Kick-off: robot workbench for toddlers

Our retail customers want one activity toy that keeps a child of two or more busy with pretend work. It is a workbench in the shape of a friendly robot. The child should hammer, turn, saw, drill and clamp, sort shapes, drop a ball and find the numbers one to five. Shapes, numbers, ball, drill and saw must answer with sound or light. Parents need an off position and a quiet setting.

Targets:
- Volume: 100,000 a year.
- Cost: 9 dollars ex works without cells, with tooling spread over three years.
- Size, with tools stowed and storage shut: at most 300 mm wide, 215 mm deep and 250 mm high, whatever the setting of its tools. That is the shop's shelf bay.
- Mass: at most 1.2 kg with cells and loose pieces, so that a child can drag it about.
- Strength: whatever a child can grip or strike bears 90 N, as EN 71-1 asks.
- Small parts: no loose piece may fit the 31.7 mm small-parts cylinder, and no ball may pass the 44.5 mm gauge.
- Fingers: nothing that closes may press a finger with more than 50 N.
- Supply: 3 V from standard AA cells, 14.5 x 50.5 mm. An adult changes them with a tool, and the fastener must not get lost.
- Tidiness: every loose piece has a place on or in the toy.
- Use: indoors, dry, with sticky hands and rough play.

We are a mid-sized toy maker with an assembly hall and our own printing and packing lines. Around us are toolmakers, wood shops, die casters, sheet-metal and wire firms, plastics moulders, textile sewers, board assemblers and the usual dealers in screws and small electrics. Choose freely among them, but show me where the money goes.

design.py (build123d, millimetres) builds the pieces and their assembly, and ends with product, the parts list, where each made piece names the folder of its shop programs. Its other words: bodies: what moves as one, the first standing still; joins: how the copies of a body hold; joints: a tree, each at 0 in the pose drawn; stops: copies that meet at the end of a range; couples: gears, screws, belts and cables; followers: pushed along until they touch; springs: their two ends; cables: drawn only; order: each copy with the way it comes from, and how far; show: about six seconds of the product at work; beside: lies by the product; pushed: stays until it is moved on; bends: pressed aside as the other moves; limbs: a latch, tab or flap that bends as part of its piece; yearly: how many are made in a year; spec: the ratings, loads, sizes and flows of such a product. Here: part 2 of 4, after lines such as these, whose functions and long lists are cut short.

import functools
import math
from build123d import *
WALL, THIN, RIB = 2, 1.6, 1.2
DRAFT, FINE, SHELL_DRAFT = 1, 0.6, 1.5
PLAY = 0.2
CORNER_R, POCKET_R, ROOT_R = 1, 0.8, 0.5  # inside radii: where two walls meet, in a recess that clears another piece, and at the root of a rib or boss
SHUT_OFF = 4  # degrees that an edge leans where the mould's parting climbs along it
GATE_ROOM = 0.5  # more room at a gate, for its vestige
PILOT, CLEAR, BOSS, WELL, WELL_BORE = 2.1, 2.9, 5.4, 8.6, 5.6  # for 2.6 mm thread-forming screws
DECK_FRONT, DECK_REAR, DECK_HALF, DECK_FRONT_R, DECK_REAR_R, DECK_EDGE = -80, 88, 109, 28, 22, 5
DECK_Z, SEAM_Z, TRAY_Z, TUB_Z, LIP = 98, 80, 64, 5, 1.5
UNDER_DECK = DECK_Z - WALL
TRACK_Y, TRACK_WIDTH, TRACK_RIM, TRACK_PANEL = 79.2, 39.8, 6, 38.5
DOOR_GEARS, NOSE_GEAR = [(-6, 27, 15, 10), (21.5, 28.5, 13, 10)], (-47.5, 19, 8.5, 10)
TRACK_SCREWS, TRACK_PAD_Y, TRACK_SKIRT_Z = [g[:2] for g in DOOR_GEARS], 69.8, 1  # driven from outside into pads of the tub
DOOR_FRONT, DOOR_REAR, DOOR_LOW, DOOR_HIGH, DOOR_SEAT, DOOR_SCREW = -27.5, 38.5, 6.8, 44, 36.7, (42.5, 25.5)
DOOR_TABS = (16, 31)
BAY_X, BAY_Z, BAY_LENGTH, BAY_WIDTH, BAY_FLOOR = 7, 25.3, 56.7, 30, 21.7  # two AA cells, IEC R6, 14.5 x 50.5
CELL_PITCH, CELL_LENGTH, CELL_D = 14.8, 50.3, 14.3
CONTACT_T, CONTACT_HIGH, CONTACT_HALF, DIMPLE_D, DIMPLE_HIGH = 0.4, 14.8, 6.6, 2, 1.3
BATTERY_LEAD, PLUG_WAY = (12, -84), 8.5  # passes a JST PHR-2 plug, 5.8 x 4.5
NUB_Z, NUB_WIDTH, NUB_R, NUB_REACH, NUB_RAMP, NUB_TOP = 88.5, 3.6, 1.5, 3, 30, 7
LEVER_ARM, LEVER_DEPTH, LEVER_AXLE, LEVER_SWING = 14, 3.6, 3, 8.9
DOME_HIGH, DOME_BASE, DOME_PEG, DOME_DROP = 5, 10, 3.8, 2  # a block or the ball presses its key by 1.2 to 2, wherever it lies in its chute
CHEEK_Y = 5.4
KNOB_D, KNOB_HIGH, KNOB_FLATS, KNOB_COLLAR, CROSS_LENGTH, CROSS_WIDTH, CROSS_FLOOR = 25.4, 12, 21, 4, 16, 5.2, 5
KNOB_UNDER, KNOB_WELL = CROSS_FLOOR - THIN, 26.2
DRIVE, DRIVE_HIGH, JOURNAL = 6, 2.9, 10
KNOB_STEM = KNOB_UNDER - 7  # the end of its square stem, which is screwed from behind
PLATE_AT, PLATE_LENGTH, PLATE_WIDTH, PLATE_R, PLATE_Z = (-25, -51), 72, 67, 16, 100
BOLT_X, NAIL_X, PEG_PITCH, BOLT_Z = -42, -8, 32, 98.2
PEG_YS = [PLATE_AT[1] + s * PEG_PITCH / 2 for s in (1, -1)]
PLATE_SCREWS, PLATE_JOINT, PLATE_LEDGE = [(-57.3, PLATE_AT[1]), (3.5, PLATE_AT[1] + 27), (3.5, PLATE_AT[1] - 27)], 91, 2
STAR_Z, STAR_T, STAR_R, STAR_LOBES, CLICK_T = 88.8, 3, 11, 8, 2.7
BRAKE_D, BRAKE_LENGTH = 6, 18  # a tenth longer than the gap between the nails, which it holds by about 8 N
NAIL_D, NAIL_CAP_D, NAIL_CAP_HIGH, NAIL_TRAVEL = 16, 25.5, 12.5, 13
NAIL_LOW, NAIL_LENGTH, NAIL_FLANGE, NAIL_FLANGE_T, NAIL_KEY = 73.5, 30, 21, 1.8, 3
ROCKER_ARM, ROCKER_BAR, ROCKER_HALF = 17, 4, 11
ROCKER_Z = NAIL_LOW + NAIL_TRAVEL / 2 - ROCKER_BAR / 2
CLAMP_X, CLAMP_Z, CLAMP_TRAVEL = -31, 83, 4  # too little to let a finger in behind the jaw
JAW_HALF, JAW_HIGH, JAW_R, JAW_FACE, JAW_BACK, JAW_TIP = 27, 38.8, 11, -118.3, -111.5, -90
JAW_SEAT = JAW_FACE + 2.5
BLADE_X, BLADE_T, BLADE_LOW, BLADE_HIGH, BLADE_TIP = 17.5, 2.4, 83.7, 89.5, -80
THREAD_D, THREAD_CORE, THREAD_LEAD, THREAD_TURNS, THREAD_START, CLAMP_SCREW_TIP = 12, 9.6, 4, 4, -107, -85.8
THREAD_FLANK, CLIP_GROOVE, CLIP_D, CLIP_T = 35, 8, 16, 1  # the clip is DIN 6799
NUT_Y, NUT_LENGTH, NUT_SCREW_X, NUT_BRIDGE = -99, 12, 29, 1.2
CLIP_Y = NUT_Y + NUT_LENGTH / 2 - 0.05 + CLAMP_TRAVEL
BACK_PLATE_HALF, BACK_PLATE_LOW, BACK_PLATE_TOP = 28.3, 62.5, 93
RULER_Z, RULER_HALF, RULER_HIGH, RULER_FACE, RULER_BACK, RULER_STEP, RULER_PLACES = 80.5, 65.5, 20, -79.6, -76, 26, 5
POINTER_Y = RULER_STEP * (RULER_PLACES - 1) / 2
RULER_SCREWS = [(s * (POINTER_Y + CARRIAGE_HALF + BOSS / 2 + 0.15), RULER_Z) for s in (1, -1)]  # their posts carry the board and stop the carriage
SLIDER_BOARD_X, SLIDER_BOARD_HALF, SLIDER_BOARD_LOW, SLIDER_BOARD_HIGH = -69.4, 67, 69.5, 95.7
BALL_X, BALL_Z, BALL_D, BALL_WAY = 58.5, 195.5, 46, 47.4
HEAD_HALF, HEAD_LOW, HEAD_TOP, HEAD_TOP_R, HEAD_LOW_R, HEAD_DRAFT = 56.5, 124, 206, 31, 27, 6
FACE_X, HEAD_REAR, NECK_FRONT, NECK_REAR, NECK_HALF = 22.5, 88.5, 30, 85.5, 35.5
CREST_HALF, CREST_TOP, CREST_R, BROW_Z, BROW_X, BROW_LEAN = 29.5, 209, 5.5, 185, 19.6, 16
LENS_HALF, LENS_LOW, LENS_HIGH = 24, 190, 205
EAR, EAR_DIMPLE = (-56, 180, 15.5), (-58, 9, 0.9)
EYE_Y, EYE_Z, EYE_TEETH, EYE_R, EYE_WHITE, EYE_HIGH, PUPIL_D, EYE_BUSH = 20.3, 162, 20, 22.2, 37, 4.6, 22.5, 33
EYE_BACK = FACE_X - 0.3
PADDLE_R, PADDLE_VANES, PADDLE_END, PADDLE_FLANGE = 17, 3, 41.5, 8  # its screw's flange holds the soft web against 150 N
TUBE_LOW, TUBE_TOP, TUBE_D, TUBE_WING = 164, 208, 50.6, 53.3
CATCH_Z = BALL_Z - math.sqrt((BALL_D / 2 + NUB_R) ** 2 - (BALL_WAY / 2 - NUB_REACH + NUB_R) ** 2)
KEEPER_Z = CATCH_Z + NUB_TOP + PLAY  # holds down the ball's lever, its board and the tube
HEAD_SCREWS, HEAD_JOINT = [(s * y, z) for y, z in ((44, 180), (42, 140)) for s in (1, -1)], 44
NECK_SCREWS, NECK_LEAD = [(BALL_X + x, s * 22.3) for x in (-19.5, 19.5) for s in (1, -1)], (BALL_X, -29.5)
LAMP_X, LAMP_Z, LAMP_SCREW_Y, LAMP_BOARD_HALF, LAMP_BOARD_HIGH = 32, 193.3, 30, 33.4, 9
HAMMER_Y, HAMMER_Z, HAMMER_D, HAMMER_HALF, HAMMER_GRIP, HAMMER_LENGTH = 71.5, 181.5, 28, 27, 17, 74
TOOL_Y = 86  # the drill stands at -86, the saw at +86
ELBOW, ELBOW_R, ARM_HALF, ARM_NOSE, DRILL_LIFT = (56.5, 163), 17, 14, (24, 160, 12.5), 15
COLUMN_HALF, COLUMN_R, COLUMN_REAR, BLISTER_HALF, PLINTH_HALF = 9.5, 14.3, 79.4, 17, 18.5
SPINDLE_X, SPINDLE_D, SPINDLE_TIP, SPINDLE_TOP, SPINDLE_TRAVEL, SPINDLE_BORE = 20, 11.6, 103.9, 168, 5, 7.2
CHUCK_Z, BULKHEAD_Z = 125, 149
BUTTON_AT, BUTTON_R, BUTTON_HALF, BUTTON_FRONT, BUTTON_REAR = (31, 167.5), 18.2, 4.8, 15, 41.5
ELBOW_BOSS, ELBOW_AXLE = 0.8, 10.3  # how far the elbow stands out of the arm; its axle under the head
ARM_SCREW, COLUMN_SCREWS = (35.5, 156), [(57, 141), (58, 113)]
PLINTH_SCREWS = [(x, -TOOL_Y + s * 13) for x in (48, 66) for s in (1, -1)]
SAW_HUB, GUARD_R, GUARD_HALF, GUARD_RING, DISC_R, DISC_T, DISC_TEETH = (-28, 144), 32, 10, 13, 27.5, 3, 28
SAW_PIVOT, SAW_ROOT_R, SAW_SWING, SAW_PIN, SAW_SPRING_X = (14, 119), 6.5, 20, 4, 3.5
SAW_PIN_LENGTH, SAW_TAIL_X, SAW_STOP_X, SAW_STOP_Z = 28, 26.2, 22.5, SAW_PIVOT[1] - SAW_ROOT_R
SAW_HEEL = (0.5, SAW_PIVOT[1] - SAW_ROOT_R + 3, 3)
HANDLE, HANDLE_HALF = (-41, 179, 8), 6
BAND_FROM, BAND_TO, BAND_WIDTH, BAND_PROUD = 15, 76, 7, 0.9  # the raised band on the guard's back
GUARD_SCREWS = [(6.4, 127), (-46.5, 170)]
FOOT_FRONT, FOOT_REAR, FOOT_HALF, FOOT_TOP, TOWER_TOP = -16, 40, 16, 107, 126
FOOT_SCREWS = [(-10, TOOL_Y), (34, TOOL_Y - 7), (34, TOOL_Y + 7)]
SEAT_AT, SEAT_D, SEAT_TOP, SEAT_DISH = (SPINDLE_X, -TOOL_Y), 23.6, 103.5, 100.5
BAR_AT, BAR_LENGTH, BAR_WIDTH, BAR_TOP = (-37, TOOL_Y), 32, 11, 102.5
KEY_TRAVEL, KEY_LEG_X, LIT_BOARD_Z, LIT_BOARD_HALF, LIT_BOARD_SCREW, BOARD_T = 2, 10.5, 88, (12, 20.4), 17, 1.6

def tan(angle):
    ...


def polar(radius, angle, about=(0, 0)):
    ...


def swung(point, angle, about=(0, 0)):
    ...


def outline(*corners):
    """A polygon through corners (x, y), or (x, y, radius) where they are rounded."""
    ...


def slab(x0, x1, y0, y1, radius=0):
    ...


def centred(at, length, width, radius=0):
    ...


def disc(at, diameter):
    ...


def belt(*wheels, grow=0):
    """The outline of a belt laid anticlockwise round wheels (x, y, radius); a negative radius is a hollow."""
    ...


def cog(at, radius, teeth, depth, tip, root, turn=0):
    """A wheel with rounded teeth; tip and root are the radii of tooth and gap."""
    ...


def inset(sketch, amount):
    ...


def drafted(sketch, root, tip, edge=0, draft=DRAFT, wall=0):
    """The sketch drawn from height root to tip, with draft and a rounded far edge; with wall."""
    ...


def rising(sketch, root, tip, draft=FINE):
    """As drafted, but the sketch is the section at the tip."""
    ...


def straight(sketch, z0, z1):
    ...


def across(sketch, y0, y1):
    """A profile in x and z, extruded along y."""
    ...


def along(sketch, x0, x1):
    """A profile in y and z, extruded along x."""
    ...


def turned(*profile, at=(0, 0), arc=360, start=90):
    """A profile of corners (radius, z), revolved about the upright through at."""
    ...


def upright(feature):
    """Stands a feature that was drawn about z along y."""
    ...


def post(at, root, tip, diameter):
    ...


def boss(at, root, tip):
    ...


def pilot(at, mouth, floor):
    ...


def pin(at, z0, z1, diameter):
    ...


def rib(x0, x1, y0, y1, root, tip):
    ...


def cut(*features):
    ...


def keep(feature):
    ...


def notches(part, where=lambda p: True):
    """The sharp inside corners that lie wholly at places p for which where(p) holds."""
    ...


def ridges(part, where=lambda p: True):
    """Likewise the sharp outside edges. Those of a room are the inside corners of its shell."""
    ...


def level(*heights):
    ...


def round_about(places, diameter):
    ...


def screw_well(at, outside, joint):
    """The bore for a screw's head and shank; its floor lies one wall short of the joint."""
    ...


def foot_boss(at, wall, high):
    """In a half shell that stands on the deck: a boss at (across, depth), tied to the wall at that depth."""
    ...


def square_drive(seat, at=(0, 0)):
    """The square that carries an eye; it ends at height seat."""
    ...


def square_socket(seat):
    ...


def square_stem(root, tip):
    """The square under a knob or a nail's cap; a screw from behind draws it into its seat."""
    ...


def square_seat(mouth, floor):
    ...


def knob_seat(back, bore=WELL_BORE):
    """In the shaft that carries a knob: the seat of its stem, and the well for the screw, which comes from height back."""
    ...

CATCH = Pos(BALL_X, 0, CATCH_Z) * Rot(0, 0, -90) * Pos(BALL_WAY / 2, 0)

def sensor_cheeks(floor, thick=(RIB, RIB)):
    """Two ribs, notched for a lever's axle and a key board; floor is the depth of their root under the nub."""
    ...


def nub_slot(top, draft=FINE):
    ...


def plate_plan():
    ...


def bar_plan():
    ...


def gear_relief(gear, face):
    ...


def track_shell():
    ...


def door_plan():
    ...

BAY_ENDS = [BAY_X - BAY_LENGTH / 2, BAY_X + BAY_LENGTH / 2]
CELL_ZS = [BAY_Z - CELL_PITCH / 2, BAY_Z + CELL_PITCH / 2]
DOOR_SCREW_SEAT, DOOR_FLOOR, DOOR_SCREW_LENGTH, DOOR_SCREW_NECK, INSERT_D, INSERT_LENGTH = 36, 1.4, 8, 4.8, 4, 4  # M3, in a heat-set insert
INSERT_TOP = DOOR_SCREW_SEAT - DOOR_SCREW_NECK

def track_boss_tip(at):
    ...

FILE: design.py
def make_left_track():
    bay, under = centred((BAY_X, BAY_Z), BAY_LENGTH, BAY_WIDTH, 0.6), TRACK_PANEL - WALL
    with BuildPart() as room:  # its end walls stay square with the floor, where the contacts stand
        add(rising(centred((BAY_X, BAY_Z), BAY_LENGTH + 2, BAY_WIDTH), DOOR_SEAT + 0.1, BAY_FLOOR))
        fillet(room.edges().filter_by(Axis.X).group_by(Axis.Z)[0], CORNER_R)
        keep(rising(bay, DOOR_SEAT + 0.1, BAY_FLOOR))
    with BuildPart() as track:
        add(track_shell())
        add([straight(inset(door_plan(), -1.4 - PLAY), DOOR_SEAT - THIN, under + 0.1), rising(inset(bay, -THIN), under, BAY_FLOOR - THIN),
             post(DOOR_SCREW, under, INSERT_TOP - THIN, 12), post(DOOR_SCREW, under, INSERT_TOP - INSERT_LENGTH - 3, 2 * INSERT_D),
             *[post(at, BAY_FLOOR - 1, track_boss_tip(at), WELL) for at in TRACK_SCREWS]])
        fillet(notches(track.part, level(BAY_FLOOR - THIN)), POCKET_R)
        fillet(notches(track.part, level(DOOR_SEAT - THIN)), ROOT_R)
        cut(straight(inset(door_plan(), -PLAY), DOOR_SEAT, TRACK_PANEL + 0.01), room.part)
        # Lips that hold the contacts, slots for their tags and for the door's tabs, the insert's hole, the wells of the screws under the cells, and the lead's notch
        add([rib(x - way * 1.1, x - way * 2.4, BAY_Z + s * (BAY_WIDTH / 2 - 2.4), BAY_Z + s * (BAY_WIDTH / 2 + 0.8), BAY_FLOOR - 0.5, BAY_FLOOR + 5)
             for x, way in zip(BAY_ENDS, (-1, 1)) for s in (1, -1)]
            + [rib(BAY_ENDS[1] - 1.1, BAY_ENDS[1] - 2.4, BAY_Z - 2.4, BAY_Z + 2.4, BAY_FLOOR - 0.5, BAY_FLOOR + 5),
               rib(BAY_ENDS[1] + 0.8, BAY_ENDS[1] - 1.7, BAY_Z - 0.55, BAY_Z + 0.55, BAY_FLOOR - 0.5, BAY_FLOOR + 5)])
        cut(*[straight(slab(BAY_ENDS[1] - 1.1, BAY_ENDS[1], z - 1.7, z + 1.7), BAY_FLOOR - 2, BAY_FLOOR + 0.01) for z in CELL_ZS],
            *[straight(slab(DOOR_FRONT - 2.6, DOOR_FRONT + 4, z - 3.3, z + 3.3), DOOR_SEAT - 2, under) for z in DOOR_TABS],
            *[straight(slab(DOOR_FRONT - PLAY, DOOR_FRONT + 4, z - 3.3, z + 3.3), under - 0.5, DOOR_SEAT + 0.5) for z in DOOR_TABS],
            post(DOOR_SCREW, DOOR_SEAT + 0.1, INSERT_TOP, 9), drafted(disc(DOOR_SCREW, INSERT_D), INSERT_TOP, INSERT_TOP - INSERT_LENGTH - 1.5, draft=FINE),
            *[bore for at in TRACK_SCREWS for bore in screw_well(at, BAY_FLOOR - 0.5, track_boss_tip(at))],
            rising(slab(BATTERY_LEAD[0] - 2.5, BATTERY_LEAD[0] + 2.5, 58, 66), -0.1, 7.5, SHUT_OFF))
    return track.part


def make_right_track():
    """The left one's mirror image, without the bay"""
    with BuildPart() as track:
        add(track_shell())
        add([gear_relief(gear, TRACK_PANEL) for gear in DOOR_GEARS] + [post(at, TRACK_PANEL - 1, track_boss_tip(at), WELL) for at in TRACK_SCREWS])
        fillet(notches(track.part, level(TRACK_PANEL - WALL)), CORNER_R)
        cut(*[bore for at in TRACK_SCREWS for bore in screw_well(at, TRACK_WIDTH, track_boss_tip(at))])
        mirror(about=Plane.XY, mode=Mode.REPLACE)
    return track.part


def make_battery_door(tapped=True):
    """Its hole is tapped M3: the screw's thread passes it once, and then lies in the hollow boss when the door is off."""
    with BuildPart() as door:
        add(straight(door_plan(), DOOR_SEAT, TRACK_PANEL))
        add([gear_relief(gear, TRACK_PANEL) for gear in DOOR_GEARS])
        add([post(DOOR_SCREW, DOOR_SEAT + 0.1, INSERT_TOP, 8),
             *[across(outline((DOOR_FRONT - 1.9, DOOR_SEAT - 1.7), (DOOR_FRONT + 0.7, DOOR_SEAT - 1.7), (DOOR_FRONT + 1.7, DOOR_SEAT + 0.1), (DOOR_FRONT, DOOR_SEAT + 0.1),
                              (DOOR_FRONT, DOOR_SEAT - 0.35), (DOOR_FRONT - 1.9, DOOR_SEAT - 0.6)), z - 3, z + 3) for z in DOOR_TABS]])
        cut(pin(DOOR_SCREW, DOOR_SCREW_SEAT, TRACK_WIDTH, 6), post(DOOR_SCREW, INSERT_TOP - 1, DOOR_SCREW_SEAT - DOOR_FLOOR, 3.4), straight(slab(-20.2, -19, 14, 20.5), DOOR_SEAT - 1, TRACK_WIDTH))
        if tapped:
            cut(pin(DOOR_SCREW, INSERT_TOP, TRACK_WIDTH, 3))
    return door.part


LINK_HALF, DIMPLE_Y = CELL_PITCH / 2 + CONTACT_HALF + 0.6, CONTACT_HIGH - CELL_D / 2 - 0.05


def strip_profile(start, thickness, *runs):
    """The section of a strip that starts along +y and runs by (length, angle, inside radius): straight, then bent toward +z."""
    (y, z), heading = start, 0
    with BuildSketch() as sketch:
        with BuildLine():
            Line((y, z), (y, z + thickness))
            for length, angle, radius in runs:
                end = polar(length, heading, (y, z))
                for lift in (0, thickness):
                    Line(polar(lift, heading + 90, (y, z)), polar(lift, heading + 90, end))
                y, z = end
                if angle:
                    reach = radius + thickness if angle > 0 else -radius
                    centre = polar(reach, heading + 90, end)
                    for lift in (0, thickness):
                        ThreePointArc(*[polar(reach - lift, heading - 90 + angle * part, centre) for part in (0, 0.5, 1)])
                    y, z = polar(reach, heading - 90 + angle, centre)
                    heading += angle
            Line((y, z), polar(thickness, heading + 90, (y, z)))
        make_face()
    return sketch.face()


def contact_plate(half, dimples, tag):
    """Flat in x and y, the top edge at y = 0 and the foot at +y. A dimple seats a spring or meets a cell's plus pip;
    the bay's lips keep a reversed cell 0.7 short of it"""
    dimple = lambda x, z: turned((0, z), (DIMPLE_D / 2 + DIMPLE_HIGH, z), (DIMPLE_D / 2, z + DIMPLE_HIGH), (0, z + DIMPLE_HIGH), at=(x, DIMPLE_Y))
    with BuildPart() as plate:
        add(straight(slab(-half, half, 0, CONTACT_HIGH, 0.8), 0, CONTACT_T))
        if tag:
            add(straight(slab(-1.5, 1.5, CONTACT_HIGH - 1, CONTACT_HIGH + 6, 0.8), 0, CONTACT_T))
            cut(pin((0, CONTACT_HIGH + 4.3), -1, 1, 1.2))
        add([dimple(x, CONTACT_T) for x in dimples])
        cut(*[dimple(x, 0) for x in dimples])
    return plate.part


def make_battery_contact():
    return contact_plate(CONTACT_HALF, [0], True)


def make_battery_link():
    return contact_plate(LINK_HALF, [-CELL_PITCH / 2, CELL_PITCH / 2], False)


# Head, drawn in y and z; its halves stand up from the seam through the ball's axis

def deep(x):
    """A place along x, measured from the head's seam."""
    return x - BALL_X


def lens_plan():
    return outline((-LENS_HALF + 1, LENS_LOW, 3.5), (LENS_HALF - 1, LENS_LOW, 3.5), (LENS_HALF + 0.5, LENS_HIGH, 6.5), (-LENS_HALF - 0.5, LENS_HIGH, 6.5))


def behind_brow(depth):
    """All that lies more than depth behind the slanted face of the brow."""
    front = lambda z: deep(BROW_X) + depth + (z - BROW_Z - 2) * tan(BROW_LEAN)
    return along(outline((170, front(170)), (220, front(220)), (220, 5), (170, 5)), -40, 40)


def head_form(way, wall):
    """The outside of the front (-1) or rear (1) half; with wall, the room in it."""
    plan = outline((-HEAD_HALF, HEAD_LOW, HEAD_LOW_R), (HEAD_HALF, HEAD_LOW, HEAD_LOW_R), (HEAD_HALF, HEAD_TOP, HEAD_TOP_R), (-HEAD_HALF, HEAD_TOP, HEAD_TOP_R))
    end, corner = (deep(NECK_REAR) - wall, 16 - wall) if way > 0 else (deep(NECK_FRONT) + wall, 21 - wall)
    wide, lean = NECK_HALF - wall, abs(end) * tan(3)
    holder = slab(46, HAMMER_Y + 12.5, 153, HAMMER_Z - HAMMER_D / 2, 4.5)
    if way < 0:
        with BuildPart() as crest:
            add(drafted(slab(-CREST_HALF, CREST_HALF, BROW_Z, CREST_TOP, CREST_R), 0, deep(BROW_X) - 3 - wall, 0, DRAFT, wall))
            keep(behind_brow(wall))
            fillet(crest.faces().sort_by(Axis.Z)[0].edges(), CORNER_R if wall else 2.4)
    with BuildPart() as form:
        add(drafted(plan, 0, deep(HEAD_REAR if way > 0 else FACE_X), 22 if way > 0 else 9, HEAD_DRAFT, wall))
        add(across(outline((-wide, 0), (wide, 0), (wide - lean, end, corner), (lean - wide, end, corner)), DECK_Z, 146 if way > 0 else 140))
        add(crest.part if way < 0 else upright(turned((0, 172), (CREST_HALF - wall, 172), (CREST_HALF - wall, CREST_TOP - wall, CREST_R - wall), (0, CREST_TOP - wall), arc=180, start=180)))
        add(drafted(disc(EAR, 2 * EAR[2]), 0, *((24, 10, 3) if way > 0 else (-11, 2.5, 45)), wall))
        add(drafted(holder, 0, 14 if way > 0 else -18, 3.5, DRAFT, wall))
        if not wall:
            fillet(notches(form.part), CORNER_R)
    return form.part


def head_half(way):
    end, guide, guide_top = way * 40, BALL_WAY / 2 + 0.6, 160 if way > 0 else 141
    with BuildPart() as room:  # with the bosses, ball guides and ledges that stand in it
        add(head_form(way, WALL))
        cut(*[rib(s * guide, s * (guide + RIB), DECK_Z + 2, guide_top, end, way * 0.3) for s in (1, -1)])
        fillet(ridges(room.part, lambda p: guide - 1 < abs(p.X) < guide + RIB + 1 and DECK_Z < p.Y < guide_top + 1), ROOT_R)
        cut(*[rib(s * 40, s * 55.5, TUBE_LOW - 0.1 - RIB, TUBE_LOW - 0.1, end, way * 0.3) for s in (1, -1)])
        fillet([edge for edge in ridges(room.part, lambda p: p.X < 0 and abs(p.Y - TUBE_LOW + RIB / 2) < RIB and abs(p.Z) > 0.1) if abs((edge % 0.5).Y) < 0.5], ROOT_R)
        cut(*[foot_boss((y, deep(x)), end, 6.5) for x, y in NECK_SCREWS if deep(x) * way > 0],
            *[rib(s * 40.5, s * (40.5 + RIB), TUBE_LOW - 1, TUBE_LOW + 4, end, way * 9.15) for s in (1, -1)])
        if way < 0:
            lamps, eyes = [[(s * y, z) for s in (1, -1)] for y, z in ((LAMP_SCREW_Y, LAMP_Z), (EYE_Y, EYE_Z))]
            cut(*[boss(at, end, deep(HEAD_JOINT)) for at in HEAD_SCREWS], *[boss(at, end, deep(LAMP_X)) for at in lamps], *[post(at, end, deep(EYE_BUSH), JOURNAL + 3.6) for at in eyes])
            fillet(ridges(room.part, round_about(HEAD_SCREWS + lamps, BOSS)) + ridges(room.part, round_about(eyes, JOURNAL + 3.6)), ROOT_R)
        else:
            cut(*[post(at, end, 0, WELL + 0.3) for at in HEAD_SCREWS], *[rib(s * 26, s * 36, KEEPER_Z, KEEPER_Z + RIB, end, 0) for s in (1, -1)])
    with BuildPart() as shell:
        add(head_form(way, 0))
        cut(room.part)
        cut(across(disc((0, 0), TUBE_D + 0.5), 198, CREST_TOP + 1), across(disc((HAMMER_Y, 0), HAMMER_GRIP + 0.6), 150, HAMMER_Z),
            across(disc((EAR_DIMPLE[0], 0), EAR_DIMPLE[1]), EAR[1] + EAR[2] - EAR_DIMPLE[2], CREST_TOP) & pin(EAR, -10, 10, 2 * EAR[2] + 1),
            *[across(disc((y, deep(x)), PILOT), DECK_Z - 1, DECK_Z + 8) for x, y in NECK_SCREWS if deep(x) * way > 0])
    return shell.part


def make_head_front():
    with BuildPart() as head:
        add(head_half(-1))
        cut(rising(inset(lens_plan(), -0.15), deep(LAMP_X) - 3, deep(BROW_X) - 2),
            *[drafted(disc((s * EYE_Y, EYE_Z), JOURNAL + 0.55), deep(FACE_X) - 0.1, deep(EYE_BUSH) + 1, draft=FINE) for s in (1, -1)],
            straight(outline((-7.5, 143, 1), (-5.5, 135.5, 5), (5.5, 135.5, 5), (7.5, 143, 1)), deep(FACE_X) - 1, deep(FACE_X) + 0.8),  # mouth
            *[pilot(at, deep(HEAD_JOINT), deep(FACE_X) + 3.2) for at in HEAD_SCREWS], *[pilot((s * LAMP_SCREW_Y, LAMP_Z), deep(LAMP_X), deep(LAMP_X) - 7.6) for s in (1, -1)])
    return head.part


def make_head_rear():
    joint = deep(HEAD_JOINT)
    with BuildPart() as head:
        add(head_half(1))
        add([drafted(disc(at, WELL + 0.3), 0, joint - 1, draft=FINE) for at in HEAD_SCREWS]
            + [drafted(slab(min(s * 26, s * 36), max(s * 26, s * 36), KEEPER_Z, KEEPER_Z + RIB), 0, -6, draft=FINE) for s in (1, -1)])
        cut(*[bore for at in HEAD_SCREWS for bore in (*screw_well(at, deep(HEAD_REAR), joint), pin(at, joint - 2, joint, BOSS + 0.3))])
    return head.part


def make_forehead_lens():
    with BuildPart() as pane:
        add(rising(lens_plan(), deep(LAMP_X), deep(BROW_X) - 2))
        keep(behind_brow(-0.3))
    with BuildPart() as flange:
        add(drafted(slab(-LENS_HALF - 2, LENS_HALF + 2, LENS_LOW + 0.5, LENS_HIGH - 5, 1), deep(LAMP_X), deep(BROW_X)))
        keep(behind_brow(WALL + 0.05))
    with BuildPart() as lens:
        add([pane.part, flange.part])
        cut(behind_brow(WALL + 1.2))
        add([rib(s * 15, s * (15 + RIB), LENS_LOW + 2, LENS_LOW + 6, deep(BROW_X) + 3.2, deep(LAMP_X) - 0.05) for s in (1, -1)])  # bear on the lamp board
    return lens.part


def make_eye_gear():
    """Stands on its back face, looking toward +z."""
    with BuildPart() as gear:
        add(drafted(cog((0, 0), EYE_R, EYE_TEETH, 4.1, 1.2, 1.4), 0, EYE_HIGH - 0.8))
        add(drafted(disc((0, 0), EYE_WHITE - 1.5), EYE_HIGH - 0.8, EYE_HIGH, draft=40))
        cut(turned((JOURNAL / 2 + 2.2, -1), (15.8, -1), (15.8, EYE_HIGH - 1.8), (JOURNAL / 2 + 2.2, EYE_HIGH - 1.8)))
        add(pin((0, 0), -DRIVE_HIGH + 0.2, 0.1, JOURNAL))
        cut(square_socket(0), pin((0, 0), -1, EYE_HIGH, CLEAR), pin((0, 0), THIN, EYE_HIGH + 1, JOURNAL))
    return gear.part


def make_eye_face():
    """The domed pupil; its sleeve is glued in over the gear's screw."""
    rise, radius = 2.6, PUPIL_D / 2
    with BuildPart() as face:
        with BuildSketch(Plane.XZ):
            with BuildLine():
                Polyline((0, rise + 0.6), (0, 0.8), (3.5, 0.8), (3.6, -2.8), (JOURNAL / 2 - 0.08, -2.8), (JOURNAL / 2 - 0.03, 0), (radius, 0), (radius, 0.6))
                RadiusArc((radius, 0.6), (0, rise + 0.6), -(radius ** 2 + rise ** 2) / (2 * rise))
            make_face()
        revolve(axis=Axis.Z)
    return face.part


EYE_AXLE_END = EYE_BACK - EYE_BUSH - PLAY
EYE_COLLAR_END = EYE_AXLE_END - 1.8
PADDLE_SEAT = EYE_COLLAR_END - DRIVE_HIGH


def make_eye_axle():
    """A square at each end, for the gear and for the paddle wheel; its shoulder stands clear of the gear's gate. Drawn in the frame of its eye gear"""
    with BuildPart() as axle:
        add([drafted(disc((0, 0), JOURNAL + 0.05), EYE_AXLE_END, -DRIVE_HIGH - GATE_ROOM, draft=FINE), pin((0, 0), EYE_COLLAR_END, EYE_AXLE_END, 14),
             square_drive(0), Rot(180, 0, 0) * square_drive(-PADDLE_SEAT)])
        cut(pilot((0, 0), 0, -7.2), pilot((0, 0), PADDLE_SEAT, PADDLE_SEAT + 7.2))
    return axle.part


def make_paddle_wheel():
    """The ball turns it; its soft vanes bend aside if the ball meets one end on. It stands on the axle's collar"""
    with BuildPart() as wheel:
        add([drafted(disc((0, 0), JOURNAL + 0.6), 0, DRIVE_HIGH + WALL),
             *[Rot(0, 0, 360 * k / PADDLE_VANES) * drafted(slab(PADDLE_FLANGE / 2 + 0.3, PADDLE_R, -1, 1, 0.5), 0, PADDLE_END - EYE_BACK + EYE_COLLAR_END, draft=FINE) for k in range(PADDLE_VANES)]])
        cut(square_socket(DRIVE_HIGH), pin((0, 0), 0, DRIVE_HIGH + WALL + 1, CLEAR))
    return wheel.part


def make_ball_tube():
    """Guides the ball into the head and carries the lever that holds it"""
    shelf = TUBE_LOW + 1.8
    with BuildPart() as tube:
        add([post((BALL_X, 0), TUBE_LOW, TUBE_TOP, TUBE_D), straight(centred((BALL_X, 0), 18, 2 * TUBE_WING, 1.5), TUBE_LOW, shelf)])
        add([CATCH * sensor_cheeks(CATCH_Z - shelf + 0.5), rib(BALL_X - 0.7, BALL_X + 0.7, 24.5, 34, shelf - 0.5, KEEPER_Z - PLAY)])
        fillet(notches(tube.part, lambda p: p.Y > 0 and p.Z > TUBE_LOW + 1), POCKET_R)
        fillet(notches(tube.part, lambda p: p.Y < 0 and level(shelf)(p)), ROOT_R)
        cut(post((BALL_X, 0), TUBE_LOW - 1, TUBE_TOP + 1, BALL_WAY - 0.4), CATCH * nub_slot(TUBE_TOP - CATCH_Z + 1, SHUT_OFF),
            rising(slab(25, PADDLE_END + 1, 1.5, 40), TUBE_LOW - 1, EYE_Z + PADDLE_R + 1, SHUT_OFF))
    return tube.part


def make_sensing_lever():
    """Its axle lies along x; the nub stands toward +z. It holds a block or the ball until a push or the hammer drives that over its ramp"""
    tip, top = (LEVER_ARM, LEVER_DEPTH + NUB_REACH - NUB_R), LEVER_ARM + NUB_TOP
    brow, chin = polar(NUB_R, 90 - NUB_RAMP, tip), polar(NUB_R, 165, tip)
    with BuildPart() as nub:
        with BuildSketch(Plane.YZ):
            with BuildLine():
                Polyline(chin, (chin[0] - chin[1] * tan(15), 0), (top - 0.1, 0), (top - 0.2, brow[1] - (top - 0.2 - brow[0]) * tan(NUB_RAMP)), brow)
                ThreePointArc(brow, polar(NUB_R, 90, tip), chin)
            make_face()
        extrude(amount=NUB_WIDTH, both=True)
        keep(drafted(slab(-NUB_WIDTH / 2, NUB_WIDTH / 2, 0, top + 1), 0, 8, draft=FINE))
    with BuildPart() as lever:
        add(straight(outline((-CHEEK_Y + 0.2, 0), (CHEEK_Y - 0.2, 0), (CHEEK_Y - 0.2, 2.5), (3.8, 4.5), (3.8, LEVER_ARM + 2, 1.5), (-3.8, LEVER_ARM + 2, 1.5), (-3.8, 4.5), (-CHEEK_Y + 0.2, 2.5)), 0, THIN))
        add([along(disc((0, 0), LEVER_AXLE), -CHEEK_Y - 1.7, CHEEK_Y + 1.7), nub.part])
    return lever.part


# Hexagon knob: the heads of both bolts and of clamp, elbow and saw

def make_knob():
    arm, side = CROSS_LENGTH / 2, CROSS_WIDTH / 2
    cross = belt(*[(*swung(c, 90 * k), c[2]) for k in range(4) for c in ((arm - side, 0, side), (side + 2, side + 2, -2))])
    with BuildPart() as knob:
        add(drafted(disc((0, 0), KNOB_D), 0, KNOB_COLLAR, 0.6))
        add(drafted(belt(*[(*polar((KNOB_FLATS - 7) / math.sqrt(3), 60 * k), 3.5) for k in range(6)]), KNOB_COLLAR, KNOB_HIGH, 1.1))
        cut(turned((0, -1), (KNOB_D / 2 - 1.7, -1), (KNOB_D / 2 - 1.8, KNOB_COLLAR - THIN), (9.1, KNOB_COLLAR - THIN), (9, KNOB_UNDER), (0, KNOB_UNDER)))
        add(square_stem(KNOB_UNDER + 0.5, KNOB_STEM))
        cut(drafted(cross, KNOB_HIGH, CROSS_FLOOR), pilot((0, 0), KNOB_STEM, KNOB_UNDER),
            *[post(polar(7.3, 45 + 90 * k), KNOB_UNDER - 0.1, KNOB_HIGH - THIN, 2.8) for k in range(4)])
    return knob.part


# Drill press, drawn in x and z; the near (1) and far (-1) halves stand up from the seam

def about_spindle(*profile, way):
    return Pos(SPINDLE_X, 0, 0) * upright(turned(*profile, arc=180, start=180 if way > 0 else 0))


def elbow_bore(depth):
    """A bore that runs on the elbow's drafted axle, at that depth from the seam."""
    return ELBOW_AXLE + PLAY - 2 * (depth + ARM_SEAT) * tan(FINE)


def column_plan():
    return belt((*ELBOW, COLUMN_R), (ELBOW[0] - COLUMN_R + 4, 90, 4), (COLUMN_REAR - 3.2, 90, 4))


def column_form(wall):
    with BuildPart() as form:
        add([drafted(column_plan(), 0, COLUMN_HALF, 3, DRAFT, wall),
             drafted(outline((39, 84, 8), (79.6, 84, 8), (77, 125, 17), (41.4, 125, 14)), 0, BLISTER_HALF, 6.5, DRAFT, wall),
             drafted(slab(36.8, 79.8, 86, 106, 4.5), 0, PLINTH_HALF, 3, DRAFT, wall)])
        if not wall:  # the shoulder on which the lifted arm stops
            x, z = ELBOW[0], ELBOW[1] - ARM_BOSS_END * tan(SHUT_OFF)
            add(drafted(outline((x + COLUMN_R - 1.5, z), (x + COLUMN_R - 0.5, z - 13), (x + ELBOW_R - 1.5, z - 13), (x + ELBOW_R + 0.3, z)), 0, COLUMN_HALF - 2.5, draft=SHUT_OFF))
        keep(straight(slab(0, 100, DECK_Z, 200), -1, 30))
    return form.part


def column_half(way):
    seats = [(x, -way * (y + TOOL_Y)) for x, y in PLINTH_SCREWS if -way * (y + TOOL_Y) > 0]
    with BuildPart() as room:  # bosses
        add(column_form(WALL))
        cut(*[foot_boss(at, 26, 6.2) for at in seats],
            *[boss(at, 20, 0) if way > 0 else post(at, 20, 0, WELL) for at in COLUMN_SCREWS], post(ELBOW, 20, 5, JOURNAL + 3.9))
    with BuildPart() as shell:
        add(column_form(0))
        cut(room.part)
        cut(*[across(disc(at, PILOT), DECK_Z - 1, DECK_Z + 7.5) for at in seats], post(ELBOW, 12, 4, elbow_bore(way * 4)))
        cut(*[straight(outline((x, 118.5), (x + 4.2, 107.8), (x + 9.8, 107.8), (x + 5.6, 118.5)), BLISTER_HALF - 0.8, BLISTER_HALF + 1) for x in (50, 60)])  # vents
        if way > 0:
            cut(*[pilot(at, 0, half - WALL) for at, half in zip(COLUMN_SCREWS, (COLUMN_HALF, BLISTER_HALF))],
                *[straight(belt((52, z, 1.7), (x, z + 3.3, 1.9)), COLUMN_HALF - 0.8, COLUMN_HALF + 1) for x, z in ((67.5, 135), (69, 127.2))])  # grooves
        else:
            add([pin(at, -1, 0, WELL) for at in COLUMN_SCREWS])
            cut(*[bore for at in COLUMN_SCREWS for bore in (*screw_well(at, BLISTER_HALF, 0), pin(at, -2, 0, BOSS + 0.3))])
            mirror(about=Plane.XY, mode=Mode.REPLACE)
    return shell.part


def make_drill_column_near():
    return column_half(1)


def make_drill_column_far():
    return column_half(-1)


def arm_form(wall):
    thin = min(wall, THIN)
    nose = [(0, CHUCK_Z + wall), (10.8 - wall, CHUCK_Z + wall + 0.5, 1.5 - wall / 2), (11.2 - wall, 133.5 + wall), (12.8 - wall, 134.5 + wall), (12.8 - wall, 151),
            (13.6 - wall, 152.5), (13.6 - wall, 172.5 - wall, 9 - wall), (0, 172.5 - wall)]
    with BuildPart() as form:
        add(drafted(belt((*ELBOW, ELBOW_R), ARM_NOSE), 0, ARM_HALF, 3, DRAFT, wall))
        add(about_spindle(*nose, way=1))
        add(drafted(belt((7.4, 176, 3.9), (11.2, 167, 3.6)), 0, 5.8, 1.5, DRAFT, thin))  # thumb lever
        add([drafted(belt(*bump), 0, 4, 1.8, DRAFT, thin) for bump in (((7.5, 141.5, 3.5), (12.5, 143, 6.5)), ((32.8, 143.5, 3.5), (28, 143.5, 6.5)), ((10.6, 159.5, 6.6), (13, 162, 6.8)))])
    return form.part


ARM_SEAT, ARM_BOSS_END = ARM_HALF - 1.5, -COLUMN_HALF - 0.3

def arm_half(way):
    front = ELBOW[0] - COLUMN_R - 0.05
    with BuildPart() as room:  # bosses, the spindle's bulkhead, the ledge on which the button lands, and the web behind the stop
        add(arm_form(WALL))
        cut(rib(2, 31, BULKHEAD_Z, BULKHEAD_Z + 1.3, 16, 0), rib(28.9, 30.1, BULKHEAD_Z + 0.5, SPINDLE_TOP + 2.85 - SPINDLE_TRAVEL, 16, 0),
            rib(front - 2.8, front + 1, 145, 152.5, 16, 0), boss(ARM_SCREW, 16, 0) if way > 0 else post(ARM_SCREW, 16, 0, WELL),
            straight(belt((*ELBOW, ELBOW_R - 1.2), (ARM_SCREW[0], 154, 8)), -ARM_BOSS_END, 16))
    with BuildPart() as shell:
        add(arm_form(0))
        if way > 0:
            add(drafted(disc(ELBOW, 2 * ELBOW_R + ELBOW_BOSS), 0, ARM_HALF + ELBOW_BOSS, 2.4))
        cut(room.part)
        cut(across(disc((SPINDLE_X, 0), SPINDLE_D + 0.5), CHUCK_Z - 1, BULKHEAD_Z + 3),
            rising(outline((front, 140), (80, 140), polar(25, DRILL_LIFT, ELBOW), ELBOW, (front, ELBOW[1] - 5)), -0.1, -ARM_BOSS_END, SHUT_OFF),
            rising(slab(BUTTON_FRONT - 0.3, BUTTON_REAR + 0.3, 167, 185), -0.1, BUTTON_HALF + 0.3, SHUT_OFF),
            pin(ELBOW, ARM_SEAT, ARM_HALF + 2, KNOB_WELL), pin(ELBOW, 0, ARM_HALF, elbow_bore(-ARM_BOSS_END if way > 0 else -ARM_SEAT)))
        add(rib(front - 1.5, front, 147.4, 152.5, 0.5 - ARM_BOSS_END, 0))  # the pad that stops on the column
        if way > 0:
            cut(pilot(ARM_SCREW, 0, ARM_HALF - WALL), straight(belt((22, 157, 7.5), (38, 161, 8)), ARM_HALF - 0.4, ARM_HALF + 1) - pin(ELBOW, 0, 20, 2 * ELBOW_R + ELBOW_BOSS + 1))
        else:
            add(pin(ARM_SCREW, -1, 0, WELL))
            cut(*screw_well(ARM_SCREW, ARM_HALF, 0), pin(ARM_SCREW, -2, 0, BOSS + 0.3))
            mirror(about=Plane.XY, mode=Mode.REPLACE)
    return shell.part


def make_drill_arm_near():
    return arm_half(1)


def make_drill_arm_far():
    return arm_half(-1)


def make_elbow_axle():
    """The arm's pivot. It turns freely with the knob that is screwed to it, so the wrench finds nothing to break; drawn in that knob's frame"""
    head = -2 * (ARM_SEAT + 0.1)
    with BuildPart() as axle:
        add([drafted(disc((0, 0), KNOB_D), head, head - WALL, 1), drafted(disc((0, 0), ELBOW_AXLE), head, KNOB_UNDER - PLAY, draft=FINE)])
        cut(*knob_seat(head - WALL))
    return axle.part


SPRING_SEAT = BULKHEAD_Z - 2.3


def make_drill_spindle():
    r, stop = SPINDLE_D / 2, BULKHEAD_Z + 1.5 + SPINDLE_TRAVEL
    rings = [p for z in range(108, 125, 4) for p in ((r, z - 0.5), (r - 0.35, z), (r, z + 0.5))]
    flange = lambda z: [(r, z - 0.1), (8.2, z), (8.2, z + 2), (r, z + 2.1)]
    with BuildPart() as spindle:
        add(turned((0, SPINDLE_TIP - 0.3), (r, SPINDLE_TIP, 1.5), *rings, *flange(SPRING_SEAT), *flange(stop), (r, SPINDLE_TOP), (0, SPINDLE_TOP), start=0))
        cut(drafted(disc((0, 0), SPINDLE_BORE), SPINDLE_TOP, SPINDLE_TIP + WALL, draft=FINE))
    return spindle.part


def make_drill_button():
    """The ridged green top piece, with x measured as on the robot."""
    def form(wall):
        with BuildPart() as body:
            add(across(cog(BUTTON_AT, BUTTON_R + 0.4, 14, 0.9, 2.6, 4, turn=6) if not wall else disc(BUTTON_AT, 2 * (BUTTON_R - 0.5 - wall)), -8, 8))
            keep(drafted(slab(BUTTON_FRONT, BUTTON_REAR, -BUTTON_HALF, BUTTON_HALF, 1.8), SPINDLE_TOP + 3, 192, 0, DRAFT, wall))
        return body.part

    with BuildPart() as room:
        add(form(1.4))
        cut(post((SPINDLE_X, 0), 190, SPINDLE_TOP, 8.4), straight(slab(0, SPINDLE_X, -9, 9), SPINDLE_TOP, 190))
    with BuildPart() as button:
        add(form(0))
        cut(room.part)
        add([post((SPINDLE_X, 0), SPINDLE_TOP + 3, SPINDLE_TOP, 8.3), drafted(disc((SPINDLE_X, 0), SPINDLE_BORE - 0.1), SPINDLE_TOP, SPINDLE_TOP - 8, draft=FINE)])
        cut(post((SPINDLE_X, 0), SPINDLE_TOP - 9, 178, 4.4))
    return button.part


def key_fittings(at, underside):
    """The post that presses the silicone key, and two legs that stop on the board"""
    x, y = at
    return [post(at, underside + 0.5, LIT_BOARD_Z + DOME_HIGH, 3.6),
            *[rib(x + s * KEY_LEG_X - 0.6, x + s * KEY_LEG_X + 0.6, y - 2, y + 2, underside + 0.5, LIT_BOARD_Z + KEY_TRAVEL) for s in (1, -1)]]


def make_drill_seat():
    r, flange = SEAT_D / 2, UNDER_DECK - 1.5
    with BuildPart() as seat:
        add(turned((0, SEAT_DISH), (6.8, SEAT_DISH), (7.8, SEAT_TOP, 1), (r - 0.15, SEAT_TOP, 2.2), (r, UNDER_DECK), (r + 1.5, UNDER_DECK), (r + 1.5, flange), (r - 1.7, flange),
                   (r - 1.8, SEAT_DISH - THIN), (0, SEAT_DISH - THIN), at=SEAT_AT))
        add(key_fittings(SEAT_AT, SEAT_DISH - THIN))
    return seat.part


def make_saw_bar():
    flange = UNDER_DECK - 1.5
    with BuildPart() as bar:
        add([drafted(bar_plan(), flange, BAR_TOP, 1.8), straight(inset(bar_plan(), -1.5), flange, UNDER_DECK)])
        cut(drafted(bar_plan(), flange, BAR_TOP, 0, DRAFT, THIN))
        add(key_fittings(BAR_AT, BAR_TOP - THIN))
    return bar.part


# Saw, drawn in x and z like the drill

def handle_plan():
    return belt(HANDLE, (*GUARD_SCREWS[1], 4.4))


def guard_band():
    with BuildSketch() as band:
        add(disc(SAW_HUB, 2 * (GUARD_R + BAND_PROUD)))
        add(disc(SAW_HUB, 2 * (GUARD_R + BAND_PROUD - BAND_WIDTH)), mode=Mode.SUBTRACT)
        add(outline(SAW_HUB, polar(2 * GUARD_R, BAND_FROM, SAW_HUB), polar(2 * GUARD_R, BAND_TO, SAW_HUB)), mode=Mode.INTERSECT)
        fillet(band.vertices(), 1.2)
    return band.face()


def guard_form(wall):
    (x, z), hump = SAW_HUB, GUARD_SCREWS[1]
    with BuildPart() as form:
        add(drafted(belt((x, z, GUARD_R), (*hump, 7.4), (-50.5, 158, 5.5), (x, z, 17.5), (-9, 123.5, -4.5), SAW_HEEL, (*SAW_PIVOT, SAW_ROOT_R), (14.5, 149, -10)), 0, GUARD_HALF, 2.4, DRAFT, wall))
        add(drafted(belt((-61, 166.3, 3.6), (-46, 164, 5)), 0, 5, 1.5, DRAFT, min(wall, THIN)))  # thumb lever
        if not wall:
            add(drafted(guard_band(), 0, GUARD_HALF + BAND_PROUD, 0.8))
            add([drafted(belt((x, z, 22), (x - 16, z + 9.6, 3.6), (x, z, 15.5), (x + 16, z - 9.6, 3.6)), GUARD_HALF - 0.5, GUARD_RING - 0.8, 1.8, 12),
                 drafted(outline((SAW_PIVOT[0] + 1, SAW_STOP_Z + 0.03), (SAW_TAIL_X, SAW_STOP_Z + 0.03, 0.8), (SAW_TAIL_X, SAW_STOP_Z + 5.5, 1.5), (SAW_PIVOT[0] + 3, SAW_PIVOT[1] + 4.5)), 0, GUARD_HALF - 2.6),  # the tail that stops the arm
                 Pos(SAW_SPRING_X, 0, 0) * upright(turned((0, SAW_HEEL[1] - 6), (2.4, SAW_HEEL[1] - 5.7), (2.8, SAW_HEEL[1] - 2), (0, SAW_HEEL[1] - 2), arc=180, start=180))])
    return form.part


SAW_SEAT, HANDLE_JOINT = GUARD_RING - 2.3, HANDLE_HALF + 0.1


def guard_half(way):
    low, top = GUARD_SCREWS
    with BuildPart() as room:  # bosses
        add(guard_form(WALL))
        cut(boss(low, 12, 0) if way > 0 else post(low, 12, 0, WELL), post(SAW_HUB, 12, DISC_T / 2 + 1.2, JOURNAL + 3.8), post(top, 12, 0, 12), post(SAW_PIVOT, 12, 0, 9.4))
    with BuildPart() as shell:
        add(guard_form(0))
        cut(room.part)
        cut(pin(SAW_HUB, -1, DISC_T / 2 + 0.8, 2 * DISC_R + 1.2), rising(inset(handle_plan(), -PLAY), -0.1, HANDLE_JOINT, SHUT_OFF), post(SAW_PIVOT, 0, 12, SAW_PIN + 0.15))
        cut(drafted(belt((19, 116.6, 1.3), (21.6, 116.6, 1.1)), 0, GUARD_HALF - 5))  # cores out the tail
        cut(straight(slab(SAW_TAIL_X - 2, SAW_TAIL_X + 1, SAW_STOP_Z - 1, SAW_PIVOT[1] + 2), -1, GATE_ROOM))  # sets the gate back from the seam
        if way > 0:
            add(boss(top, HANDLE_JOINT + 0.5, -HANDLE_JOINT))
            cut(pin(SAW_HUB, SAW_SEAT, 15, KNOB_WELL), post(SAW_HUB, 0, 14, JOURNAL + 0.2), pilot(low, 0, GUARD_HALF - WALL), pilot(top, -HANDLE_JOINT, GUARD_HALF - WALL))
        else:
            add(pin(low, -1, 0, WELL))
            cut(post(SAW_HUB, 0, 14, JOURNAL + 0.2), *screw_well(low, GUARD_HALF, 0), pin(low, -2, 0, BOSS + 0.3), *screw_well(top, GUARD_HALF, HANDLE_JOINT))
            mirror(about=Plane.XY, mode=Mode.REPLACE)
    return shell.part


def make_saw_guard_near():
    return guard_half(1)


def make_saw_guard_far():
    return guard_half(-1)


def make_saw_disc():
    """Blunt, with its own hollow shaft."""
    knob = SAW_SEAT + PLAY
    with BuildPart() as blade:
        add(straight(cog((0, 0), DISC_R, DISC_TEETH, 1.6, 1.5, 1.2), -DISC_T / 2, DISC_T / 2))
        add([pin((0, 0), -DISC_T / 2 - 1, DISC_T / 2 + 1, JOURNAL + 3), drafted(disc((0, 0), JOURNAL + 0.1), 0, knob + KNOB_UNDER - PLAY, draft=FINE),
             drafted(disc((0, 0), JOURNAL + 0.1), 0, 0.6 - GUARD_HALF, draft=FINE)])
        cut(*[Pos(0, 0, knob) * bore for bore in knob_seat(-GUARD_HALF - knob, 6.2)])
    return blade.part


def make_saw_handle():
    with BuildPart() as handle:
        add(drafted(handle_plan(), HANDLE_HALF, -HANDLE_HALF, 1))
        cut(drafted(disc(HANDLE, 2 * (HANDLE[2] - WALL)), HANDLE_HALF, THIN - HANDLE_HALF), boss(GUARD_SCREWS[1], HANDLE_HALF, -HANDLE_HALF - 8))
    return handle.part


def make_saw_foot():
    slot = GUARD_HALF + 0.25

    def form(wall):
        with BuildPart() as body:
            add(drafted(slab(FOOT_FRONT, FOOT_REAR, TOOL_Y - FOOT_HALF, TOOL_Y + FOOT_HALF, 5), DECK_Z, FOOT_TOP, 1.5, 10, wall))
            half = 12.3 if wall else 12.6  # the cheeks are a little thicker than the wall
            add(drafted(slab(-7, 30, TOOL_Y - half, TOOL_Y + half, 3), DECK_Z, TOWER_TOP, 1.5, FINE, wall))
        return body.part

    with BuildPart() as room:  # bosses, and the webbed ledge on which the arm's tail stops
        add(form(WALL))
        cut(*[boss(at, FOOT_TOP, DECK_Z) for at in FOOT_SCREWS], rib(SAW_STOP_X, 29, TOOL_Y - 11.5, TOOL_Y + 11.5, SAW_STOP_Z, SAW_STOP_Z - 2.5),
            *[rib(SAW_STOP_X + 0.5, 29, TOOL_Y + y - 0.7, TOOL_Y + y + 0.7, SAW_STOP_Z - 1, FOOT_TOP - WALL + 0.5) for y in (-6.3, -2.1, 2.1, 6.3)])
    with BuildPart() as foot:
        add([form(0), drafted(centred((SAW_PIVOT[0], TOOL_Y), 11, SAW_PIN_LENGTH + 0.6, 1.5), FOOT_TOP - 1, TOWER_TOP - 1.5, 1, FINE)])  # pads round the pin
        cut(room.part)
        cut(rib(-9, SAW_STOP_X - 0.3, TOOL_Y - slot, TOOL_Y + slot, TOWER_TOP + 1, 111),
            rising(slab(SAW_STOP_X - 2.5, SAW_TAIL_X + 1.75, TOOL_Y - slot - 0.1, TOOL_Y + slot + 0.1, 1), TOWER_TOP + 1, SAW_STOP_Z),
            across(outline((-8, 112), (8, TOWER_TOP + 1), (-8, TOWER_TOP + 1)), 70, 102),
            across(disc(SAW_PIVOT, SAW_PIN - 0.08), 70, 102), *[pilot(at, DECK_Z, FOOT_TOP - THIN) for at in FOOT_SCREWS])
        half = slot + 0.6  # the ledge follows the tail's draft, so that the tail bears on its whole width
        rim = SAW_STOP_Z + half * tan(DRAFT)
        add(along(outline((TOOL_Y - half, SAW_STOP_Z - 1), (TOOL_Y + half, SAW_STOP_Z - 1), (TOOL_Y + half, rim), (TOOL_Y, SAW_STOP_Z + 0.01), (TOOL_Y - half, rim)), SAW_STOP_X + 0.2, 28.6))
    return foot.part


# Work plate with bolts and nails

CLICK_AT, STAR_TOP = PLATE_AT, STAR_Z + STAR_T


def make_work_plate():
    """It lies on the deck, which takes the hammer's blows."""
    root, guide, tunnel = DECK_Z + 0.5, NAIL_LOW + NAIL_TRAVEL + NAIL_FLANGE_T + 2 * PLAY, BRAKE_D / 2 - 0.05
    bolts, nails = [[(x, y) for y in PEG_YS] for x in (BOLT_X, NAIL_X)]
    with BuildPart() as plate:
        add(drafted(plate_plan(), DECK_Z, PLATE_Z, 1.5))
        # Bushes, guides, bosses, the rocker's keepers and the tunnel of the nails' brake
        add([*[pin(at, BOLT_Z - PLAY - 1.8, root, KNOB_WELL + 3.2) for at in bolts], *[post(at, root, STAR_TOP + PLAY, JOURNAL + 3.4) for at in bolts],
             *[post(at, root, guide, NAIL_D + 3.4) for at in nails], boss(CLICK_AT, root, STAR_TOP),
             *[rib(x - 0.6, x + 0.6, PLATE_AT[1] - 1.6, PLATE_AT[1] + 1.6, root, ROCKER_Z + ROCKER_BAR / 2 + PLAY) for x in (NAIL_X - ROCKER_HALF + 1.1, NAIL_X + ROCKER_HALF - 1.1)],
             rib(NAIL_X - tunnel - 1.9, NAIL_X + tunnel + 1.9, PEG_YS[1] + 7, PEG_YS[0] - 7, root, STAR_TOP + PLAY)])
        fillet(notches(plate.part, level(DECK_Z, BOLT_Z - PLAY - 1.8)), ROOT_R)
        add([boss(at, root, PLATE_JOINT) for at in PLATE_SCREWS])
        cut(*[pin(at, BOLT_Z - PLAY, PLATE_Z + 1, KNOB_WELL) for at in bolts], *[post(at, PLATE_Z, STAR_TOP - 1, JOURNAL + 0.3) for at in bolts],
            *[post(at, PLATE_Z + 1, guide - 1, NAIL_D + 0.3) for at in nails], pilot(CLICK_AT, STAR_TOP, PLATE_Z - THIN), *[pilot(at, PLATE_JOINT, PLATE_Z - THIN) for at in PLATE_SCREWS])
        cut(rising(slab(NAIL_X - tunnel, NAIL_X + tunnel, PEG_YS[1] + 5, PEG_YS[0] - 5), guide - 1, STAR_TOP + BRAKE_D + 0.1, SHUT_OFF))
    return plate.part


def make_click_wheel():
    """Drawn in the frame of its bolt head"""
    low, top = STAR_Z - BOLT_Z, STAR_TOP - BOLT_Z
    with BuildPart() as wheel:
        add([straight(cog((0, 0), STAR_R, STAR_LOBES, 1.2, 3.6, 1.4, turn=180 / STAR_LOBES), low, top),
             drafted(disc((0, 0), JOURNAL + 0.05), top, KNOB_UNDER - PLAY, draft=FINE)])
        cut(*knob_seat(low, 6.4))
    return wheel.part


def make_click_spring():
    """Two arms, 19 long, click on the bolts' wheels and are drawn a little into them; a stiff frame floors the brake's tunnel"""
    bolt, nail, nose = BOLT_X - CLICK_AT[0], NAIL_X - CLICK_AT[0], PEG_PITCH / 2 - STAR_R + 1.45
    with BuildPart() as spring:
        with BuildSketch():
            add([slab(-3, 4.5, -2.5, 2.5), slab(2, 5.5, -4.8, 4.8), slab(5, nail - 3, -4.2, 4.2), slab(nail - 3, nail + 3, -5.6, 5.6, 1)])
            add(slab(6, nail - 5, -2.1, 2.1), mode=Mode.SUBTRACT)
            for s in (1, -1):
                add(centred(((bolt + 3) / 2, s * 4), 3 - bolt, THIN))
                with Locations((bolt, s * (nose + 2.8) / 2)):
                    SlotOverall(nose - 2.8, 2.6, rotation=90)
            Circle(CLEAR / 2, mode=Mode.SUBTRACT)
        extrude(amount=CLICK_T)
    return spring.part


NAIL_BRIM = PLATE_Z - NAIL_LOW  # the struck cap lands on the plate, which spares the rocker


def make_nail_stem():
    """A square collar on its top keys the cap"""
    r = NAIL_D / 2
    with BuildPart() as stem:
        add([drafted(disc((0, 0), NAIL_D + 0.1), 0, NAIL_LENGTH, 1.5, FINE), pin((0, 0), 0, NAIL_FLANGE_T, NAIL_FLANGE),
             rising(centred((0, 0), DRIVE + 2 * THIN, DRIVE + 2 * THIN, 2.5), NAIL_LENGTH - 0.5, NAIL_LENGTH + NAIL_KEY)])
        cut(drafted(disc((0, 0), 2 * (r - THIN)), 0, NAIL_LENGTH - WALL, draft=FINE), pin((0, 0), 0, NAIL_LENGTH + 1, CLEAR), square_seat(NAIL_LENGTH + NAIL_KEY + 1, NAIL_LENGTH))
    return stem.part


def make_nail_cap():
    """Drawn in the frame of its stem."""
    r, brim, top = NAIL_CAP_D / 2, NAIL_BRIM, NAIL_BRIM + NAIL_CAP_HIGH
    dome = top - brim - 2.4
    with BuildPart() as room:
        add(turned((0, brim), (r - 2.6, brim), (r - 2.8, top - WALL, dome - 2.3), (0, top - WALL)))
        cut(square_stem(top, NAIL_LENGTH), *[Rot(0, 0, 120 * k) * rib(NAIL_D / 2 - 0.15, r, -0.6, 0.6, top, brim + 0.6) for k in range(3)])
    with BuildPart() as cap:
        add(turned((0, brim), (r, brim), (r - 0.05, brim + 2.2, 0.8), (r - 0.9, brim + 2.3), (r - 1.1, top, dome - 0.3), (0, top)))
        cut(room.part, pilot((0, 0), NAIL_LENGTH, top - WALL))
    return cap.part


def make_nail_rocker():
    """A frame whose three bars lie along x: the middle one is its axle, and the green nail's end is the heavier"""
    bar = lambda y: along(disc((y, 0), ROCKER_BAR), -ROCKER_HALF - 1, ROCKER_HALF + 1)
    end = ROCKER_ARM + 2.6
    with BuildPart() as rocker:
        add([drafted(outline((s * ROCKER_HALF, -end, 0.8), (s * (ROCKER_HALF + 2), -end, 0.8), (s * (ROCKER_HALF + 4), end, 0.8), (s * ROCKER_HALF, end, 0.8)), 0, way * 2.4)
             for s in (1, -1) for way in (1, -1)])
        add([bar(y) for y in (-ROCKER_ARM, 0, ROCKER_ARM)])
    return rocker.part


# Clamp

def make_clamp_jaw():
    """Drawn in x and z; it stands up from y = 0 toward its face."""
    at, face, tip = (CLAMP_X, CLAMP_Z), -JAW_FACE, -JAW_TIP
    plan, seat = centred(at, 2 * JAW_HALF + 0.8, JAW_HIGH + 0.8, JAW_R), -JAW_SEAT
    deck = outline((50, tip - 1), (DECK_Z + 3.2, tip - 1), (DECK_Z + 1.1, tip + 5, 6), (DECK_Z + 0.3, DECK_HALF + 0.1, DECK_EDGE + 0.2), (BACK_PLATE_TOP + 0.2, DECK_HALF + 0.2), (BACK_PLATE_TOP + 0.15, -JAW_BACK), (50, -JAW_BACK))
    with BuildPart() as jaw:
        add([drafted(plan, tip, face - 2.2, 1.2), drafted(inset(plan, 2), face - 2.2, face, 1.2, 10)])
        cut(drafted(plan, tip, face - 1.8, 0, DRAFT, WALL), along(deck, CLAMP_X - 40, CLAMP_X + 40))
        add([pin(at, seat - 1.8, face - 1, KNOB_WELL + 3.2),
             *[rib(x - BLADE_T / 2, x + BLADE_T / 2, BLADE_LOW, BLADE_HIGH, face - 3, -BLADE_TIP) for x in (CLAMP_X - BLADE_X, CLAMP_X + BLADE_X)]])
        cut(pin(at, seat, face + 1, KNOB_WELL), pin(at, seat - 3, face, JOURNAL + 0.3))
    return jaw.part


def thread_turns(grow, first, count):
    """Turns of the clamp's right-hand trapezoid groove about z; the first starts on +x at height first."""
    root, crest = THREAD_CORE / 2 - grow, THREAD_D / 2 + 0.4
    half_root = 0.65 + grow
    half_crest = half_root + (crest - root) * tan(THREAD_FLANK)
    with BuildPart() as turn:
        with BuildLine() as path:
            Helix(THREAD_LEAD, THREAD_LEAD, THREAD_D / 2)
        with BuildSketch(Plane.XZ):
            Polygon((root, -half_root), (crest, -half_crest), (crest, half_crest), (root, half_root), align=None)
        sweep(path=path.line, is_frenet=True)
    return [Pos(0, 0, first + k * THREAD_LEAD) * turn.solid() for k in range(count)]


def up_screw(y):
    """A place along y, in the frame of the clamp's knob."""
    return JAW_SEAT - PLAY - y


def make_clamp_screw(bored=True):
    """Drawn in the frame of its knob"""
    r, collar, tip, clip = THREAD_D / 2, up_screw(JAW_SEAT + 1.8 + PLAY), up_screw(CLAMP_SCREW_TIP), up_screw(CLIP_Y)
    with BuildPart() as screw:
        add(turned((0, tip), (r - 0.4, tip), (r, tip + 0.4), (r, clip - CLIP_T - 0.1), (CLIP_GROOVE / 2, clip - CLIP_T - 0.05), (CLIP_GROOVE / 2, clip), (r, clip + 0.05), (r, collar - 2), (7.5, collar - 1.9), (7.5, collar - 0.1), (JOURNAL / 2, collar),
                   (JOURNAL / 2, KNOB_UNDER - PLAY), (0, KNOB_UNDER - PLAY), start=0))
        for turn in thread_turns(0, up_screw(THREAD_START) - THREAD_TURNS * THREAD_LEAD, THREAD_TURNS):
            cut(turn)
        if bored:
            cut(*knob_seat(tip, 5.2))
    return screw.part


def make_clamp_nut():
    """A half nut under the screw. Its bridge, held flat at both ends, gives 1 mm at 15 N: at 20 to 30 N on the jaw the teeth ride out,
    so the clamp clacks and can't crush a finger. Drawn in the frame of the clamp's knob"""
    middle, r = up_screw(NUT_Y), THREAD_D / 2
    z0, z1 = middle - NUT_LENGTH / 2, middle + NUT_LENGTH / 2
    with BuildPart() as nut:
        add(turned((0, z0), (r + 2.2, z0 + 0.1), (r + 2.2, z1 - 0.1), (0, z1), arc=180, start=180))
        add(across(slab(-NUT_SCREW_X - 4, NUT_SCREW_X + 4, z0 + 1.5, z1 - 1.5, 3), -NUT_BRIDGE, 0))
        cut(pin((0, 0), z0 - 1, z1 + 1, THREAD_D + 0.4), *[across(disc((s * NUT_SCREW_X, middle), CLEAR), -3, 1) for s in (1, -1)])
        add([turn & straight(slab(-3.5, 3.5, -10, 0), z0, z1) for turn in thread_turns(-0.25, up_screw(THREAD_START) - 3 * THREAD_LEAD, 2)])
    return nut.part


# Number ruler, drawn in y and z; each piece stands up from x = 0 toward +x

def make_ruler():
    plan = centred((0, RULER_Z), 2 * RULER_HALF, RULER_HIGH, 4)
    with BuildPart() as ruler:
        add(drafted(plan, RULER_BACK, RULER_FACE, 0.5))
        cut(drafted(plan, RULER_BACK, RULER_FACE, 0, DRAFT, WALL))
        add([straight(slab(min(s * (RULER_HALF - 1), s * 71), max(s * (RULER_HALF - 1), s * 71), RULER_Z - 6, RULER_Z + 6, 0.5), DECK_FRONT + 2.3, RULER_BACK) for s in (1, -1)])
        add([boss(at, RULER_FACE + WALL - 0.05, SLIDER_BOARD_X) for at in RULER_SCREWS])
        cut(*[pilot(at, SLIDER_BOARD_X, RULER_FACE + WALL) for at in RULER_SCREWS])
        cut(*[straight(centred((POINTER_Y - RULER_STEP * (k + 0.5), RULER_Z), 1, RULER_HIGH - 3), RULER_FACE - 1, RULER_FACE + 0.35) for k in range(RULER_PLACES - 1)])
    return ruler.part


def pointer_legs(half, grow):
    return [centred((0, s * (RULER_HIGH / 2 + 0.95)), 2 * (half + grow), 1.3 + 2 * grow) for s in (1, -1)]
